We build test rigs that carry sensors, cameras and small fixtures, and our technicians set their positions by shimming and clamping, which is slow.
We need a small manual lead screw linear stage, wound by hand, to serve as one axis on these rigs.

1. Volume is 1,500 a year. Parts and assembly should cost no more than 60 euros.
2. Usable travel is at least 65 mm, with a positive stop at each end. Hard finger effort against a stop, 0.6 N m, must do no damage.
3. End to end takes at most 45 seconds at one turn a second.
4. It moves 50 N in either direction with at most 0.15 N m at the knob. It keeps its setting hands-off under that load, also on a vibrating rig.
5. Lost motion on reversal is at most 0.25 mm. Our people approach a setting from one side.
6. It carries 30 N, centred on the table, with at most 0.02 mm of sag anywhere along the travel.
7. It stays within 200 mm long with the knob, 80 mm wide and 25 mm above the rig plate, and weighs at most 0.6 kg.
8. It bolts from above to a flat plate 15 mm thick with tapped M5 holes, in pairs 26 mm apart across the travel. We drill the pairs at whatever distance you need. The knob may overhang the plate's edge.
9. Our fixtures use six M5 screws: two rows 24 mm apart, three to a row at 15.5 mm pitch, entering up to 8 mm. Large fixtures must pass over the fixed ends.
10. Position is read from a scale stuck to the plate alongside.
11. Use is indoors and dry, with an occasional wipe and oiling. Play along the screw must be resettable with hand tools.
12. The maker is a CNC milling and turning shop. It can roll only plain fastener threads, and its assemblers do no scraping or lapping.

## Design

**What the loads amount to**

The working loads are small: 50 N along the screw and 30 N down on the table. The abuse case is larger. With good grease, thread and thrust-face friction together act like an arm of about 1 mm, so 0.6 N m at the knob becomes 0.6 / 0.001 = 600 N along the screw. Stops, thrust faces and screw ends are sized for that. The rods are sized for sag.

**Two rods with the screw between them**

A dovetail slide would be stiff and low, but it needs a gib fitted to each slide, and this shop does no hand fitting. Two round rods need only parallel bores, which a milling machine gives in one set-up.

The screw could go below the rods, for a narrower stage. A 10 mm bush above a 12 mm nut, with three walls of 2 mm, is already 28 mm high, against 25 allowed. Swapping the screw with one rod would put it 26 mm off the table's centre, and 50 N would twist the carriage with 50 × 26 = 1,300 N mm. So all three axes lie in one plane, 10 mm above the plate, with the rods 52 mm apart and the screw midway. A centred load then does not twist the carriage sideways. A push at the table's top still tips it, but with a lever of only 10.5 mm.

The body is 70 mm wide: two end blocks 20 mm long and 20 mm high, and a carriage 40 mm long. I take 75 mm of travel, which leaves 10 mm over the need for setting up. With that travel, a 60 mm carriage would steady the load better but would make the stage 200.5 mm long, just over the limit.

**Rods within the sag limit**

Taking a rod as simply supported over the 116.5 mm between blocks, 15 N at the middle bends an 8 mm rod by 15 × 116.5³ / (48 × 206,000 × 199) = 0.012 mm. A 6 mm rod would give 0.038 mm and fail. The rods are bought hardened, ground and chromed, and only cut to length.

Ball bushings would run more freely, but four of them work against the 60 euro aim. Four PTFE-lined plain bushes, 8 × 10 × 12 mm, do the job at hand speed. They leave about 0.04 mm of play on the rod.

**A thread that is quick enough and still holds**

Tr8x2 covers the travel in 75 / 2 = 37.5 turns. An M8 thread of 1.25 mm pitch would need 52 turns even for 65 mm, which is too slow. A two-start thread of 4 mm lead would be faster, but its efficiency is about 50 %, so a load might wind it back. With a 2 mm lead on a 7 mm pitch diameter the lead angle is 5.2 degrees. At a friction coefficient of 0.15 the efficiency is about 36 %, and the thread locks itself.

Vibration can still creep a self-locking screw, so a small drag is added. A set screw squeezes a polyurethane disc 0.3 mm and presses an acetal pad on the journal with an estimated 20 N.

The drive nut is plain brass with 0.10 mm of axial play, and alone it would leave no way to take up wear. So a second, shorter brass nut sits at the other end of the carriage. The drive nut takes the push away from the knob and this adjusting nut the pull toward it, each against a step in its seat. A 2 mm hex key, put through a slot in the table, turns the adjusting nut by one of eight holes in its rim, and a set screw beside the slot locks it. Turned in until the play is gone, then back by a quarter of the holes' spacing, it leaves 2 × 11.25 / 360 = 0.06 mm. Preload would remove that too, but settings are approached from one side, so it buys little.

**Taking the thrust at one end**

Both thrust directions are taken at the knob block, and the far journal floats in a plain acetal bush. Two flanged acetal bushes are pressed into the knob block from opposite faces. The screw's 9.5 mm collar runs on the inner flange. Two thin M5x0.5 nuts, jammed together, run on the outer one. A tenth of a turn of the inner nut changes the end play by 0.05 mm, its nominal setting.

The nuts sit inside a recess in the knob's hub. The knob stops on the end of the journal, 0.5 mm clear of the flange, so it carries torque only and comes off without disturbing the play.

**Two stops that spare the press fits**

Away from the knob, the carriage meets the end block squarely. The drive nut is then pushed against a step in its seat. Toward the knob, with the adjusting nut worn or set slack, the carriage would pull the drive nut out of its seat if it hit the block itself. So the drive nut's own rim is the stop: its recess passes over the collar and the rim lands on the inner flange. Contact is a ring from 10 to 11.4 mm, 23.5 mm², which gives 600 / 23.5 = 26 N/mm² on the acetal, which yields at about 65.

The adjusting nut bears on its step over a ring of the same size, which aluminium takes easily. Its set screw, tightened to 0.5 N m, presses with about 600 N. Friction at its point and at the wall opposite then holds 2 × 0.15 × 600 × 6 = 1,080 N mm, more than the 600 N mm that the knob can bring.

**Clearing the plate and the blocks**

The carriage is as high as the blocks but rides 0.5 mm higher, so its underside clears the plate and its table clears the blocks. Cap screw heads sit 1 mm below the blocks' top faces, and the set screws are sunk too. The M5x25 screws reach 11 mm into the plate. A pointer engraved low on the carriage's side reads against the scale.

**What the shop does**

Blocks and carriage are milled from 6061-T6 bar and anodised black. In steel these three pieces alone would weigh about 0.7 kg. Rod and screw bores are reamed in one set-up, since their spacing decides whether the carriage binds.

The screw is turned from 303 stainless bar. Its trapezoidal thread cannot be rolled here, so it is cut a short stretch at a time with the full bar close behind the tool. That asks for a run-out before the collar, and a tail below the thread's root so that the nut can wind on. A bought threaded rod would save this cut but has no collar to run on the flange.

The knob is turned from drawn, straight-knurled brass bar, so no knurling is needed. Each nut is threaded in the same chucking as its outside. The adjusting nut's seat is bored from the carriage's other end, on the same axis. The acetal bushes are turned, because a mould would hardly pay at this volume.

**Putting it together**

1. Press the guide bushes and drive nut into the carriage, and the acetal bushes into the blocks.
2. Grease the screw and wind it through the drive nut, tail first. Wind the adjusting nut up from the tail into its seat and set the play. Pull the screw toward the knob end, so that the nut rests on its step, and lock it. Slide in the rods.
3. Push on the knob block, then the end block.
4. Set the end play, jam the lock nuts and fit the knob.
5. On a flat plate, tighten the rod set screws with the carriage at each end in turn.
6. Drop in the pad and disc, then fit the drag screw and the cap screws.

**Check against the brief**

- Cost: not costed. Plain bushes, bought rods and knurled bar serve it, but parts and assembly must be priced at 1,500 a year, against the 60 euros, before release.
- Travel: met, 75 mm between stops.
- Hard stop: calculated, to be tested. The worst steel section is the knob's spigot at its flat. Taken as a 3.49 mm round, it sees 16 × 600 / (π × 3.49³) = 72 N/mm² of shear, against a shear yield of about 400 / √3 = 230. The lock nuts' 8 mm face lies inside the mouth of the bore, so it shears the outer acetal flange, at 600 / (π × 8 × 1.5) = 16 N/mm², against about 65 / √3 = 38 for acetal.
- Time: met, 37.5 s.
- Knob torque: to be tested. The thread takes 0.044 N m, the collar 50 N × 0.2 × 3.8 mm = 0.038 and the drag about 0.02. That makes 0.10 N m, before the running friction of the guides.
- Holding: self-locking by calculation; vibration to be tested.
- Lost motion: 0.06 + 0.05 = 0.11 mm nominal, to be tested on built stages.
- Sag: 0.012 mm calculated at mid-travel, the worst place, for the rods alone; to be tested.
- Size: met, 180.5 × 70 × 20.5 mm above the plate.
- Mass: met, 0.49 kg.
- Mounting: met, with pairs 26 mm apart and 136.5 mm between pairs.
- Fixtures: met, with threads 10 mm deep and 0.5 mm nominal clearance over the blocks.
- Reading: met by the pointer.
- Environment and service: met. Screw and rods resist damp hands. The end play resets with a hex key and two thin spanners, and play in the thread with two 2 mm hex keys.
- Maker: met, with no scraping and no rolled trapezoidal thread.

I accept some weak spots. Screw and rods are open to dust. Wear in the brass adds backlash until the adjusting nut is reset, and the fixture must come off the table for that. The 0.04 mm of bush play lets the carriage tip slightly, which shows on a tall load. One point I leave open: the two blocks rely on the rig plate for their alignment, so a plate that is not flat will make the carriage bind. How flat it must be has to be worked out before release, and you must then tell us whether your plates are that flat.

design.py (build123d, millimetres) builds the pieces and their assembly, and ends with product, the parts list, where each made piece names the folder of its shop programs. Its other words: bodies: what moves as one, the first standing still; joins: how the copies of a body hold; joints: a tree, each at 0 in the pose drawn; holds_by: the pair that keeps a setting, or hand, or load; stops: copies that meet at the end of a range; couples: gears, screws, belts and cables; order: each copy with the way it comes from, and how far; show: about six seconds of the product at work; stands: false if it is held, hung or bolted down; mounted: what a wall, door or bench holds; hosted: borne by the machine named in part_of; part_of: the larger machine; carries: the load of its use; yearly: how many are made in a year; spec: the ratings, loads, sizes and flows of such a product; lead: screwed in along its way.

FILE: design.py
"""Manual lead screw linear stage. It travels along y, with the knob at +y."""
from math import ceil, radians, tan

from build123d import *


# Blocks and carriage
TRAVEL = 75
WIDTH, HEIGHT = 70, 20
BLOCK_L, CARRIAGE_L = 20, 40
CARRIAGE_LIFT = 0.5  # its underside clears the mounting plane, and its table the blocks
AXIS_Z = HEIGHT / 2
EDGE = 0.3  # chamfer on edges and mouths
END_CHAMFER = 0.5
MOUNT_SPAN = 26
MOUNT_HOLE, CBORE_D, CBORE_DEPTH = 5.5, 9, 6  # for ISO 4762 M5
TABLE_SPAN, TABLE_STEP = 24, 15.5
TABLE_THREAD = 5  # M5
TABLE_THREAD_DEPTH, TABLE_DRILL, TABLE_DRILL_DEPTH = 10, 4.2, 13
POINTER_BASE, POINTER_ANGLE, POINTER_Z, POINTER_DEPTH = 2.6, 70, 2.5, 0.3
POINTER_R = 0.5  # the pointer is engraved, not laser-marked, so its corners are round

# Guides
ROD_SPAN = 52
BORE = 8  # H7, for the rods and the screw's bushes
ROD_D = BORE - 0.02  # 8 f7, as the guide bushes ask
GUIDE_OD = 10
GUIDE_MOUTH_ANGLE = 60  # leads the wrapped bushes in
GUIDE_ID, GUIDE_L, GUIDE_RECESS = 8.02, 12, 1.5  # ISO 3547 wrapped bush 8 x 10 x 12 as fitted

# Bearings of the screw
FLANGE_D, FLANGE_T = 12, 1.5
BUSH_D, BUSH_L = BORE + 0.08, 7  # press fit
BUSH_BORE = 5.12  # it closes to 5.04 when the bush is pressed in
COLLAR_D, COLLAR_T = 9.5, 1
LOCK_D, LOCK_PITCH, LOCK_KEY, LOCK_T = 5, 0.5, 8, 2.5  # two thin nuts ISO 4035 M5x0.5
END_PLAY, TAIL_GAP = 0.05, 0.5
LEAD_IN, LEAD_IN_ANGLE = 0.8, 20  # on all that is pressed in
LEAD_IN_DROP = LEAD_IN * tan(radians(LEAD_IN_ANGLE))

GAP = TRAVEL + CARRIAGE_L + FLANGE_T  # between the blocks
LENGTH = GAP + 2 * BLOCK_L

# Lead screw and nut: ISO 2904 Tr8x2, right hand
SCREW_D, PITCH, ROOT_D, THREAD_ANGLE = 8, 2, 5.5, 30  # cut rather than rolled
ROOT_WIDTH = 0.7  # with 0.1 of backlash
THREAD_L = GAP - FLANGE_T - TAIL_GAP  # with the collar
RUN_OUT_AT, RUN_OUT_ANGLE = 2 * PITCH, 45  # from the thrust face
THREAD_CHAMFER = 1.3  # to below the root
JOURNAL_D = LOCK_D - 0.02  # 5 f7
JOURNAL_L, TAIL_L = 29, 7
LOCK_AT = BLOCK_L + 2 * FLANGE_T + END_PLAY  # from the thrust face
KNOB_BORE = 4  # H7
SPIGOT_D, SPIGOT_L = KNOB_BORE - 0.02, 9
SPIGOT_STEP = (JOURNAL_D - SPIGOT_D) / 2
FLAT_AT, FLAT_L = 1.5, 4.5  # from the axis, and along it
NUT_CORE_D, NUT_ROOT_D, NUT_ROOT_WIDTH = 6, 8.5, 0.6
NUT_SEAT, NUT_L = 12, 18
NUT_D = NUT_SEAT + 0.05  # press fit
NUT_MOUTH = 9
NUT_RECESS_DEPTH, NUT_RECESS_ANGLE = 4, 118  # it passes over collar and run-out at the end of the travel
SCREW_PASSAGE = 10

# Adjusting nut, at the carriage's other end: places on it are counted from its outer face
ADJUST_D, ADJUST_L, ADJUST_SUNK = NUT_SEAT - 0.02, 12, 0.5  # it slides and turns in its seat
ADJUST_FACE = ADJUST_SUNK - CARRIAGE_L / 2  # from the carriage's middle
ADJUST_KEY_AT, ADJUST_SCREW_AT = 3, 9
KEY_HOLES, KEY_HOLE_D, KEY_HOLE_DEPTH = 8, 2.5, 1.2  # for the set screws' own key
KEY_SLOT_L, KEY_SLOT_W, KEY_SLOT_DEPTH = 13, 3, 7.5  # the key swings from one hole to the next

# Knob
HEAD_D, HEAD_L, HUB_D, HUB_L = 18, 10.5, 15, 11.5
KNURLS, KNURL_DEPTH, KNURL_ANGLE = 58, 0.4, 90  # straight knurl of 1 mm pitch, DIN 82 RAA
RECESS_D, RECESS_DEPTH = 10, 5.5  # over the lock nuts
KNOB_BORE_DEPTH, KNOB_SCREW_AT = 16, 8.5
KNOB_AT = JOURNAL_L - RECESS_DEPTH  # from the thrust face: it stops on the journal's end, clear of the flange

# Screws
CAP_D, CAP_HEAD_D, CAP_HEAD_H, CAP_KEY = 5, 8.5, 5, 4  # ISO 4762 M5
CAP_L = 25  # over 2 d of thread in the user's plate
SET_D, SET_PITCH, SET_KEY = 4, 0.7, 2  # ISO 4026 and ISO 4029 M4
SET_L, KNOB_SET_L, DRAG_SET_L = 4, 5, 2.5
CUP_D, CUP_DEPTH = 2, 0.6  # the point of the knob's set screw

# Drag: a set screw presses a pad on the journal through a rubber spring
PAD_D, PAD_L = 3.2, 2.2
SPRING_D, SPRING_T, SQUEEZE = 3, 1.5, 0.3  # 80 Shore A, about 20 N
DRAG_THREAD_DEPTH = 5.3  # the plain hole below it guides the pad

# Places
BASE_Z = CAP_L + CBORE_DEPTH - HEIGHT  # the mounting plane: the cap screws reach so far into the user's plate
CENTRE_Z = BASE_Z + AXIS_Z
BLOCK_Y = (GAP + BLOCK_L) / 2
FLANGE_Y = GAP / 2 - FLANGE_T
PAD_Z = CENTRE_Z + JOURNAL_D / 2
CARRIAGE_Y = 1
NUT_Y = CARRIAGE_Y + CARRIAGE_L / 2
NUT_TURN = (NUT_Y - FLANGE_Y) / PITCH * 360 + 180  # its groove lies on the screw's ridge
ADJUST_Y = CARRIAGE_Y + ADJUST_FACE
ADJUST_TURN = (FLANGE_Y - ADJUST_Y) / PITCH * 360 + 180  # likewise, but it faces the other way
ROD_XS = (-ROD_SPAN / 2, ROD_SPAN / 2)
MOUNT_XS = (-MOUNT_SPAN / 2, MOUNT_SPAN / 2)
TABLE_HOLES = [(i * TABLE_SPAN / 2, j * TABLE_STEP) for i in (-1, 1) for j in (-1, 0, 1)]

UP = (Align.CENTER, Align.CENTER, Align.MIN)
DOWN = (Align.CENTER, Align.CENTER, Align.MAX)


def end_face(y):
    """The end face of a block at y, looking outward, with its origin on the screw's axis."""
    return Plane((0, y, AXIS_Z), x_dir=(1, 0, 0), z_dir=(0, y, 0))


def block():
    """A bar with two mounting holes, and two bores for the rods that each have a set screw above."""
    with BuildPart() as bar:
        Box(WIDTH, BLOCK_L, HEIGHT, align=UP)
        chamfer(bar.edges(), EDGE)
        with Locations([(x, 0, HEIGHT) for x in MOUNT_XS]):
            CounterBoreHole(MOUNT_HOLE / 2, CBORE_D / 2, CBORE_DEPTH)
            CounterSinkHole(CBORE_D / 2, CBORE_D / 2 + EDGE, CBORE_DEPTH, 90)
        with Locations([(x, 0, HEIGHT) for x in ROD_XS]):
            Hole(SET_D / 2, HEIGHT - AXIS_Z)
        with Locations(end_face(-BLOCK_L / 2), end_face(BLOCK_L / 2)), Locations([(x, 0) for x in ROD_XS]):
            CounterSinkHole(BORE / 2, BORE / 2 + EDGE, BLOCK_L, 90)
    return bar.part


def make_knob_block():
    """Its middle bore takes the two flanged bushes, with the drag between them."""
    with BuildPart() as knob_block:
        add(block())
        with Locations((0, 0, HEIGHT)):
            Hole(SET_D / 2, DRAG_THREAD_DEPTH)
            Hole((SET_D - SET_PITCH) / 2, HEIGHT - AXIS_Z)
        with Locations(end_face(-BLOCK_L / 2), end_face(BLOCK_L / 2)):
            CounterSinkHole(BORE / 2, BORE / 2 + EDGE, BLOCK_L, 90)
    return knob_block.part


def make_end_block():
    with BuildPart() as end_block:
        add(block())
        with Locations(end_face(BLOCK_L / 2)):  # blind seat of the tail bush
            CounterSinkHole(BORE / 2, BORE / 2 + EDGE, BUSH_L, 90)
    return end_block.part


def make_carriage():
    with BuildPart() as carriage:
        with Locations((0, 0, CARRIAGE_LIFT)):
            Box(WIDTH, CARRIAGE_L, HEIGHT, align=UP)
        chamfer(carriage.edges(), EDGE)
        with Locations([(x, y, CARRIAGE_LIFT + HEIGHT) for x, y in TABLE_HOLES]):
            Hole(TABLE_THREAD / 2, TABLE_THREAD_DEPTH)
            Hole(TABLE_DRILL / 2, TABLE_DRILL_DEPTH)
        with Locations(end_face(-CARRIAGE_L / 2), end_face(CARRIAGE_L / 2)):
            CounterSinkHole(SCREW_PASSAGE / 2, SCREW_PASSAGE / 2 + EDGE, CARRIAGE_L, 90)
            with Locations([(x, 0) for x in ROD_XS]):
                CounterSinkHole(GUIDE_OD / 2, GUIDE_OD / 2 + EDGE, CARRIAGE_L, GUIDE_MOUTH_ANGLE)
        with Locations(end_face(CARRIAGE_L / 2)):  # seat of the nut
            CounterSinkHole(NUT_SEAT / 2, NUT_SEAT / 2 + EDGE, NUT_L, 90)
        with Locations(end_face(-CARRIAGE_L / 2)):  # seat of the adjusting nut
            CounterSinkHole(NUT_SEAT / 2, NUT_SEAT / 2 + EDGE, ADJUST_L + ADJUST_SUNK, 90)
        with Locations((0, ADJUST_FACE + ADJUST_SCREW_AT, CARRIAGE_LIFT + HEIGHT)):  # thread for its set screw
            Hole(SET_D / 2, HEIGHT - AXIS_Z)
        with BuildSketch(Plane.XY.offset(CARRIAGE_LIFT + HEIGHT)):  # slot for the key that turns it
            with Locations((0, ADJUST_FACE + ADJUST_KEY_AT)):
                SlotOverall(KEY_SLOT_L, KEY_SLOT_W)
        extrude(amount=-KEY_SLOT_DEPTH, mode=Mode.SUBTRACT)
        with BuildSketch(Plane.YZ.offset(-WIDTH / 2)) as pointer:  # index for a scale on the user's plate
            with Locations((0, POINTER_Z)):
                Triangle(a=POINTER_BASE, B=POINTER_ANGLE, C=POINTER_ANGLE, rotation=180)
            fillet(pointer.vertices(), POINTER_R)
        extrude(amount=POINTER_DEPTH, mode=Mode.SUBTRACT)
    return carriage.part


def make_guide_rod():
    with BuildPart() as rod:
        Cylinder(ROD_D / 2, LENGTH)
        chamfer(rod.edges().filter_by(GeomType.CIRCLE), END_CHAMFER)
    return rod.part


def thread_groove(root_d, root_width, way, cone_angle=0):
    """One turn of a trapezoidal groove that opens outward (1) or inward (-1)."""
    depth = 0.75 * PITCH
    root, rim = root_d / 2, root_d / 2 + way * depth
    narrow = root_width / 2
    wide = narrow + depth * tan(radians(THREAD_ANGLE / 2))
    with BuildPart() as groove:
        with BuildLine() as path:
            Helix(PITCH, PITCH, root, cone_angle=cone_angle)
        with BuildSketch(Plane.XZ):
            Polygon((root, -narrow), (rim, -wide), (rim, wide), (root, narrow), align=None)
        sweep(path=path.line, is_frenet=True)
    return groove.part


def turns(length):
    return [(0, 0, -n * PITCH) for n in range(ceil(length / PITCH) + 2)]


def make_lead_screw():
    """The collar's thrust face is at z = 0. Above it: the journal, threaded at its end for the lock nuts, and the knob's spigot."""
    groove, run_out = thread_groove(ROOT_D, ROOT_WIDTH, 1), thread_groove(ROOT_D, ROOT_WIDTH, 1, RUN_OUT_ANGLE)
    with BuildPart() as screw:
        Cylinder(SCREW_D / 2, THREAD_L, align=DOWN)
        chamfer(screw.edges().sort_by(Axis.Z)[0], THREAD_CHAMFER)
        with Locations((0, 0, -RUN_OUT_AT - PITCH)), Locations(turns(THREAD_L - RUN_OUT_AT)):
            add(groove, mode=Mode.SUBTRACT)
        with Locations((0, 0, -RUN_OUT_AT)):
            add(run_out, mode=Mode.SUBTRACT)
        Cylinder(COLLAR_D / 2, COLLAR_T, align=DOWN)
        with Locations((0, 0, JOURNAL_L)):
            Cylinder(JOURNAL_D / 2, JOURNAL_L + THREAD_L + TAIL_L, align=DOWN)
            chamfer(screw.edges().sort_by(Axis.Z)[-1], SPIGOT_STEP)
            Cylinder(SPIGOT_D / 2, SPIGOT_L, align=UP)
        ends = screw.edges().filter_by(GeomType.CIRCLE).sort_by(Axis.Z)
        chamfer([ends[0], ends[-1]], EDGE)
        with Locations((0, FLAT_AT, KNOB_AT + KNOB_SCREW_AT)):  # flat for the knob's set screw
            Box(JOURNAL_D, JOURNAL_D, FLAT_L, align=(Align.CENTER, Align.MIN, Align.CENTER), mode=Mode.SUBTRACT)
    return screw.part


def make_knob():
    half = KNURL_DEPTH * tan(radians(KNURL_ANGLE / 2))
    with BuildPart() as knob:
        with Locations((0, 0, HUB_L)):
            Cylinder(HEAD_D / 2, HEAD_L, align=UP)
        chamfer(knob.edges().filter_by(GeomType.CIRCLE), END_CHAMFER)
        with BuildSketch(Plane.XY.offset(HUB_L)):
            with PolarLocations(HEAD_D / 2, KNURLS):
                Polygon((-KNURL_DEPTH, 0), (0, -half), (0, half), align=None)
        extrude(amount=HEAD_L, mode=Mode.SUBTRACT)
        Cylinder(HUB_D / 2, HUB_L, align=UP)
        chamfer(knob.edges().sort_by(Axis.Z)[0], EDGE)
        with Locations(Plane.YX):
            CounterBoreHole(KNOB_BORE / 2, RECESS_D / 2, RECESS_DEPTH, KNOB_BORE_DEPTH)
        with BuildSketch(Plane.ZX):  # thread for the set screw
            with Locations((KNOB_SCREW_AT, 0)):
                Circle(SET_D / 2)
        extrude(amount=HUB_D, mode=Mode.SUBTRACT)
    return knob.part


def sleeve(outside, bore, length):
    """A sleeve from z = 0 downward, with a lead-in at its lower end."""
    r, big_r = bore / 2, outside / 2
    with BuildPart() as part:
        with BuildSketch(Plane.XZ):
            Polygon((r, 0), (r, -length), (big_r - LEAD_IN_DROP, -length), (big_r, LEAD_IN - length), (big_r, 0), align=None)
        revolve(axis=Axis.Z)
    return part.part


def make_drive_nut():
    """Pressed into the carriage from the knob side, down to the step. Its rim is the stop on the white flange."""
    blank, groove = sleeve(NUT_D, NUT_CORE_D, NUT_L), thread_groove(NUT_ROOT_D, NUT_ROOT_WIDTH, -1)
    with BuildPart() as nut:
        add(blank)
        chamfer(nut.edges().group_by(Axis.Z)[0].sort_by(SortBy.RADIUS)[0], (NUT_MOUTH - NUT_CORE_D) / 2)
        with Locations((0, 0, -NUT_RECESS_DEPTH)):
            CounterSinkHole(NUT_CORE_D / 2, SCREW_PASSAGE / 2, NUT_L, NUT_RECESS_ANGLE)
        with Locations(turns(NUT_L)):
            add(groove, mode=Mode.SUBTRACT)
    return nut.part


def make_adjusting_nut():
    """Wound up the screw from its tail into the carriage, to the step. It is drawn in the middle of its play."""
    blank, groove = sleeve(ADJUST_D, NUT_CORE_D, ADJUST_L), thread_groove(NUT_ROOT_D, NUT_ROOT_WIDTH, -1)
    with BuildPart() as nut:
        add(blank)
        mouths = [nut.edges().group_by(Axis.Z)[end].sort_by(SortBy.RADIUS)[0] for end in (0, -1)]
        chamfer(mouths, (NUT_MOUTH - NUT_CORE_D) / 2)
        with Locations((0, 0, -ADJUST_KEY_AT)), PolarLocations(ADJUST_D / 2, KEY_HOLES):
            Cylinder(KEY_HOLE_D / 2, 2 * KEY_HOLE_DEPTH, rotation=(0, 90, 0), mode=Mode.SUBTRACT)
        with Locations(turns(ADJUST_L)):
            add(groove, mode=Mode.SUBTRACT)
    return nut.part


def make_guide_bush():
    return sleeve(GUIDE_OD, GUIDE_ID, GUIDE_L)  # without its seam, its lining and its oversize


def make_tail_bush():
    """Pressed down to the flat floor of its seat."""
    return sleeve(BUSH_D, BUSH_BORE, BUSH_L)


def make_flanged_bush():
    """The inner one takes the thrust of the screw's collar, the outer one that of the lock nuts; these also keep them in."""
    with BuildPart() as bush:
        add(make_tail_bush())
        Cylinder(FLANGE_D / 2, FLANGE_T, align=UP)
        Hole(BUSH_BORE / 2)
        chamfer(bush.faces().sort_by(Axis.Z)[-1].edges(), EDGE)
    return bush.part


def make_lock_nut():
    """The inner one sets the end play, and the outer one is jammed against it."""
    with BuildPart() as nut:
        Cylinder(LOCK_KEY / 2 + END_CHAMFER, LOCK_T, align=UP)
        chamfer(nut.edges().filter_by(GeomType.CIRCLE), END_CHAMFER)
        with BuildSketch():
            RegularPolygon(LOCK_KEY / 2, 6, major_radius=False)
        extrude(amount=LOCK_T, mode=Mode.INTERSECT)
        Hole(LOCK_D / 2)
    return nut.part


def make_cap_screw():
    with BuildPart() as screw:
        Cylinder(CAP_HEAD_D / 2, CAP_HEAD_H, align=UP)
        Cylinder(CAP_D / 2, CAP_L, align=DOWN)
        ends = screw.edges().filter_by(GeomType.CIRCLE).sort_by(Axis.Z)
        chamfer([ends[0], ends[-1]], END_CHAMFER)
        with BuildSketch(Plane.XY.offset(CAP_HEAD_H)):
            RegularPolygon(CAP_KEY / 2, 6, major_radius=False)
        extrude(amount=-CAP_HEAD_H / 2, mode=Mode.SUBTRACT)
    return screw.part


def make_set_screw(length=SET_L):
    with BuildPart() as screw:
        Cylinder(SET_D / 2, length, align=DOWN)
        chamfer(screw.edges().sort_by(Axis.Z)[0], END_CHAMFER)
        with BuildSketch():
            RegularPolygon(SET_KEY / 2, 6, major_radius=False)
        extrude(amount=-0.4 * length, mode=Mode.SUBTRACT)
    return screw.part


def make_knob_set_screw():
    with BuildPart() as screw:
        add(make_set_screw(KNOB_SET_L))
        with Locations((0, 0, -KNOB_SET_L)):  # the cup's sharp rim bites into the flat; it is drawn blunt
            Cone(CUP_D / 2, 0, CUP_DEPTH, align=UP, mode=Mode.SUBTRACT)
    return screw.part


def make_drag_pad():
    with BuildPart() as pad:
        Cylinder(PAD_D / 2, PAD_L, align=UP)
    return pad.part


def make_drag_spring():
    """At its free height: the drag screw squeezes it."""
    with BuildPart() as spring:
        Cylinder(SPRING_D / 2, SPRING_T, align=UP)
    return spring.part


def on_axis(x, y, way=1):
    """A place at the height of the screw, with the piece's z toward the knob (1) or away from it (-1)."""
    return Location((x, y, CENTRE_Z), (-90 * way, 0, 0))


if __name__ == "__main__":
    rod, guide_bush, flanged_bush = make_guide_rod(), make_guide_bush(), make_flanged_bush()
    cap_screw, set_screw, lock_nut = make_cap_screw(), make_set_screw(), make_lock_nut()
    knob_y, guide_y = FLANGE_Y + KNOB_AT, CARRIAGE_L / 2 - GUIDE_RECESS
    assembly = Compound(children=[
        Location((0, BLOCK_Y, BASE_Z)) * make_knob_block(),  # Knob block-1
        Location((0, -BLOCK_Y, BASE_Z)) * make_end_block(),  # End block-1
        Location((0, CARRIAGE_Y, BASE_Z)) * make_carriage(),  # Carriage-1
        *[on_axis(x, 0) * rod for x in ROD_XS],  # Guide rod
        *[on_axis(x, CARRIAGE_Y + way * guide_y, way) * guide_bush for way in (1, -1) for x in ROD_XS],  # Guide bush
        on_axis(0, NUT_Y) * Rot(Z=NUT_TURN) * make_drive_nut(),  # Drive nut-1
        on_axis(0, ADJUST_Y, -1) * Rot(Z=ADJUST_TURN) * make_adjusting_nut(),  # Adjusting nut-1
        Location((0, ADJUST_Y + ADJUST_SCREW_AT, CENTRE_Z + ADJUST_D / 2 + SET_L)) * set_screw,  # Nut set screw-1
        on_axis(0, FLANGE_Y) * make_lead_screw(),  # Lead screw-1
        *[on_axis(0, FLANGE_Y + LOCK_AT + n * LOCK_T) * lock_nut for n in range(2)],  # Lock nut
        on_axis(0, GAP / 2, -1) * flanged_bush,  # Flanged bush-1
        on_axis(0, LENGTH / 2) * flanged_bush,  # Flanged bush-2
        on_axis(0, -GAP / 2) * make_tail_bush(),  # Tail bush-1
        on_axis(0, knob_y) * make_knob(),  # Knob-1
        Location((0, knob_y + KNOB_SCREW_AT, CENTRE_Z - FLAT_AT - KNOB_SET_L), (180, 0, 0)) * make_knob_set_screw(),  # Knob set screw-1
        *[Location((x, y, CENTRE_Z + ROD_D / 2 + SET_L)) * set_screw for y in (BLOCK_Y, -BLOCK_Y) for x in ROD_XS],  # Rod set screw
        Location((0, BLOCK_Y, PAD_Z)) * make_drag_pad(),  # Drag pad-1
        Location((0, BLOCK_Y, PAD_Z + PAD_L)) * make_drag_spring(),  # Drag spring-1
        Location((0, BLOCK_Y, PAD_Z + PAD_L + SPRING_T - SQUEEZE + DRAG_SET_L)) * make_set_screw(DRAG_SET_L),  # Drag screw-1
        *[Location((x, y, BASE_Z + HEIGHT - CBORE_DEPTH)) * cap_screw for y in (BLOCK_Y, -BLOCK_Y) for x in MOUNT_XS],  # Cap screw
    ])


def copies(name, count):
    return [f"{name}-{n + 1}" for n in range(count)]


TO_KNOB = FLANGE_Y - NUT_Y
TO_END = TO_KNOB - TRAVEL
FEED = -PITCH / 360  # mm a degree: clockwise draws the carriage to the knob
BLACK = {"material": "aluminium 6061-T6", "finish": "black anodised"}

product = {
    "name": "Manual lead screw linear stage, 75 mm travel",
    "yearly": 1500,
    "pieces": {
        "Knob block": {"folder": "knob_block", **BLACK},
        "End block": {"folder": "end_block", **BLACK},
        "Carriage": {"folder": "carriage", **BLACK},
        "Guide rod": {"bought": f"linear shaft {BORE} f7 x {LENGTH}, hardened, ground and chromed", "material": "hardened shaft steel", "finish": "chrome", "grams": 61},
        # The screw's bar is cold drawn (1.4305+C, yield 400 N/mm2 or more)
        "Lead screw": {"folder": "lead_screw", "material": "stainless steel 303", "finish": "stainless steel"},
        "Drive nut": {"folder": "drive_nut", "material": "brass C360", "finish": "brass"},
        "Adjusting nut": {"folder": "adjusting_nut", "material": "brass C360", "finish": "brass"},
        "Knob": {"folder": "knob", "material": "brass C360", "finish": "brass"},
        "Flanged bush": {"folder": "flanged_bush", "material": "acetal (POM)", "finish": "white plastic"},
        "Tail bush": {"folder": "tail_bush", "material": "acetal (POM)", "finish": "white plastic"},
        "Drag pad": {"folder": "drag_pad", "material": "acetal (POM)", "finish": "white plastic"},
        "Drag spring": {"folder": "drag_spring", "material": "rubber PU", "finish": "black rubber"},
        "Guide bush": {"bought": "wrapped plain bush ISO 3547 8x10x12, PTFE lined", "material": "steel", "finish": "dark grey steel", "grams": 2.4},
        "Lock nut": {"bought": f"ISO4035 M{LOCK_D}x{LOCK_PITCH}", "finish": "zinc steel"},
        "Cap screw": {"bought": f"ISO4762 M{CAP_D}x{CAP_L}", "finish": "blackened steel", "hosted": True},
        "Rod set screw": {"bought": f"ISO4026 M{SET_D}x{SET_L}", "finish": "blackened steel"},
        "Nut set screw": {"bought": f"ISO4026 M{SET_D}x{SET_L}", "finish": "blackened steel"},
        "Knob set screw": {"bought": f"cup point set screw ISO 4029 M{SET_D}x{KNOB_SET_L}", "material": "steel", "finish": "blackened steel", "grams": 0.35,
                           "threads": [{"male": True, "d": SET_D, "pitch": SET_PITCH, "from": [0, 0, 0], "to": [0, 0, -KNOB_SET_L]}]},
        "Drag screw": {"bought": f"set screw ISO 4026 M{SET_D}x{DRAG_SET_L} with nylon locking patch", "material": "steel", "finish": "blackened steel", "grams": 0.2,
                       "threads": [{"male": True, "d": SET_D, "pitch": SET_PITCH, "from": [0, 0, 0], "to": [0, 0, -DRAG_SET_L]}]},
    },
    "bodies": {
        "frame": ["Knob block-1", "End block-1"],
        "screw": ["Lead screw-1", *copies("Lock nut", 2), "Knob-1", "Knob set screw-1"],
        "carriage": ["Carriage-1", "Drive nut-1", "Adjusting nut-1", "Nut set screw-1", *copies("Guide bush", 4)],
    },
    "joins": [  # the set screws of rods, knob and adjusting nut also have threadlocker
        ["Drive nut-1", "Carriage-1", "press"],
        ["Tail bush-1", "End block-1", "press"],
        *[[bush, "Knob block-1", "press"] for bush in copies("Flanged bush", 2)],
        *[[bush, "Carriage-1", "press"] for bush in copies("Guide bush", 4)],
    ],
    "joints": [
        # The thread locks itself (lead angle 5.2 degrees); the sprung pad, set with a key, adds friction against vibration
        {"name": "knob", "type": "hinge", "on": "frame", "moves": "screw", "at": [0, BLOCK_Y, CENTRE_Z], "axis": [0, 1, 0],
         "range": [TO_KNOB / FEED, TO_END / FEED], "holds_by": ["Drag pad-1", "Lead screw-1"]},
        {"name": "feed", "type": "slide", "on": "frame", "moves": "carriage", "at": [0, CARRIAGE_Y, CENTRE_Z], "axis": [0, 1, 0],
         "range": [TO_END, TO_KNOB]},
    ],
    "couples": [{"follows": "feed", "drive": "knob", "ratio": FEED, "between": ["Drive nut-1", "Lead screw-1"]}],
    "stops": [
        {"joint": "feed", "at": TO_END, "between": ["Carriage-1", "End block-1"]},
        {"joint": "feed", "at": TO_KNOB, "between": ["Drive nut-1", "Flanged bush-1"]},
    ],
    "order": [
        {"put": ["Carriage-1"]},
        {"put": ["Guide bush-1", "Guide bush-2", "Drive nut-1"], "from": [0, 1, 0], "travel": 20},
        {"put": ["Guide bush-3", "Guide bush-4"], "from": [0, -1, 0], "travel": 20},
        {"put": ["Lead screw-1"], "from": [0, 1, 0], "travel": 90, "lead": PITCH, "at": [0, 0, CENTRE_Z]},
        {"put": ["Adjusting nut-1"], "from": [0, -1, 0], "travel": 60, "lead": PITCH, "at": [0, 0, CENTRE_Z]},
        {"put": ["Nut set screw-1"], "from": [0, 0, 1], "travel": 12},
        {"put": copies("Guide rod", 2), "from": [0, -1, 0], "travel": 105},
        {"group": "knob end", "steps": [
            {"put": ["Knob block-1"]},
            {"put": ["Flanged bush-1"], "from": [0, -1, 0], "travel": 12},
            {"put": ["Flanged bush-2"], "from": [0, 1, 0], "travel": 12}]},
        {"put": ["@knob end"], "from": [0, 1, 0], "travel": 40},
        {"group": "tail end", "steps": [
            {"put": ["End block-1"]},
            {"put": ["Tail bush-1"], "from": [0, 1, 0], "travel": 12}]},
        {"put": ["@tail end"], "from": [0, -1, 0], "travel": 25},
        *[{"put": [nut], "from": [0, 1, 0], "travel": 20} for nut in copies("Lock nut", 2)],
        {"put": ["Knob-1"], "from": [0, 1, 0], "travel": 20},
        {"put": ["Knob set screw-1"], "from": [0, 0, -1], "travel": 10},
        {"put": ["Drag pad-1"], "from": [0, 0, 1], "travel": 12},
        {"put": ["Drag spring-1"], "from": [0, 0, 1], "travel": 12},
        {"put": [*copies("Rod set screw", 4), "Drag screw-1"], "from": [0, 0, 1], "travel": 12},
        {"put": copies("Cap screw", 4), "from": [0, 0, 1], "travel": 30},
    ],
    "show": [
        {"move": {"knob": TO_KNOB / FEED}, "seconds": 1.5},
        {"move": {"knob": TO_END / FEED}, "seconds": 3},
        {"move": {"knob": 0}, "seconds": 1.5},
    ],
    "carries": [{"on": ["Carriage-1"], "newtons": 30}],
    "stands": False,
    "part_of": "test rig",  # one axis of it: the cap screws go into the rig's plate, and the knob overhangs that plate's edge
    "mounted": ["Knob block-1", "End block-1", *copies("Cap screw", 4)],
    "spec": {
        "size": [WIDTH, LENGTH / 2 + FLANGE_Y + KNOB_AT + HUB_L + HEAD_L, BASE_Z + CARRIAGE_LIFT + HEIGHT],  # with the cap screws
        "grams": 495,
        "mates": [["Carriage-1", "M5"], ["Knob block-1", f"holes {MOUNT_SPAN}"], ["End block-1", f"holes {MOUNT_SPAN}"]],
        "work": [{"drive": "knob", "by": "finger", "out": "feed", "travel": TRAVEL, "newtons": 50}],
        "loads": [{"on": "Carriage-1", "newtons": 50, "way": [0, -1, 0]}, {"on": "Carriage-1", "newtons": 50, "way": [0, 1, 0]},
                  {"joint": "knob", "newton_metres": 0.6}],  # fingers, hard against a stop
    },
}
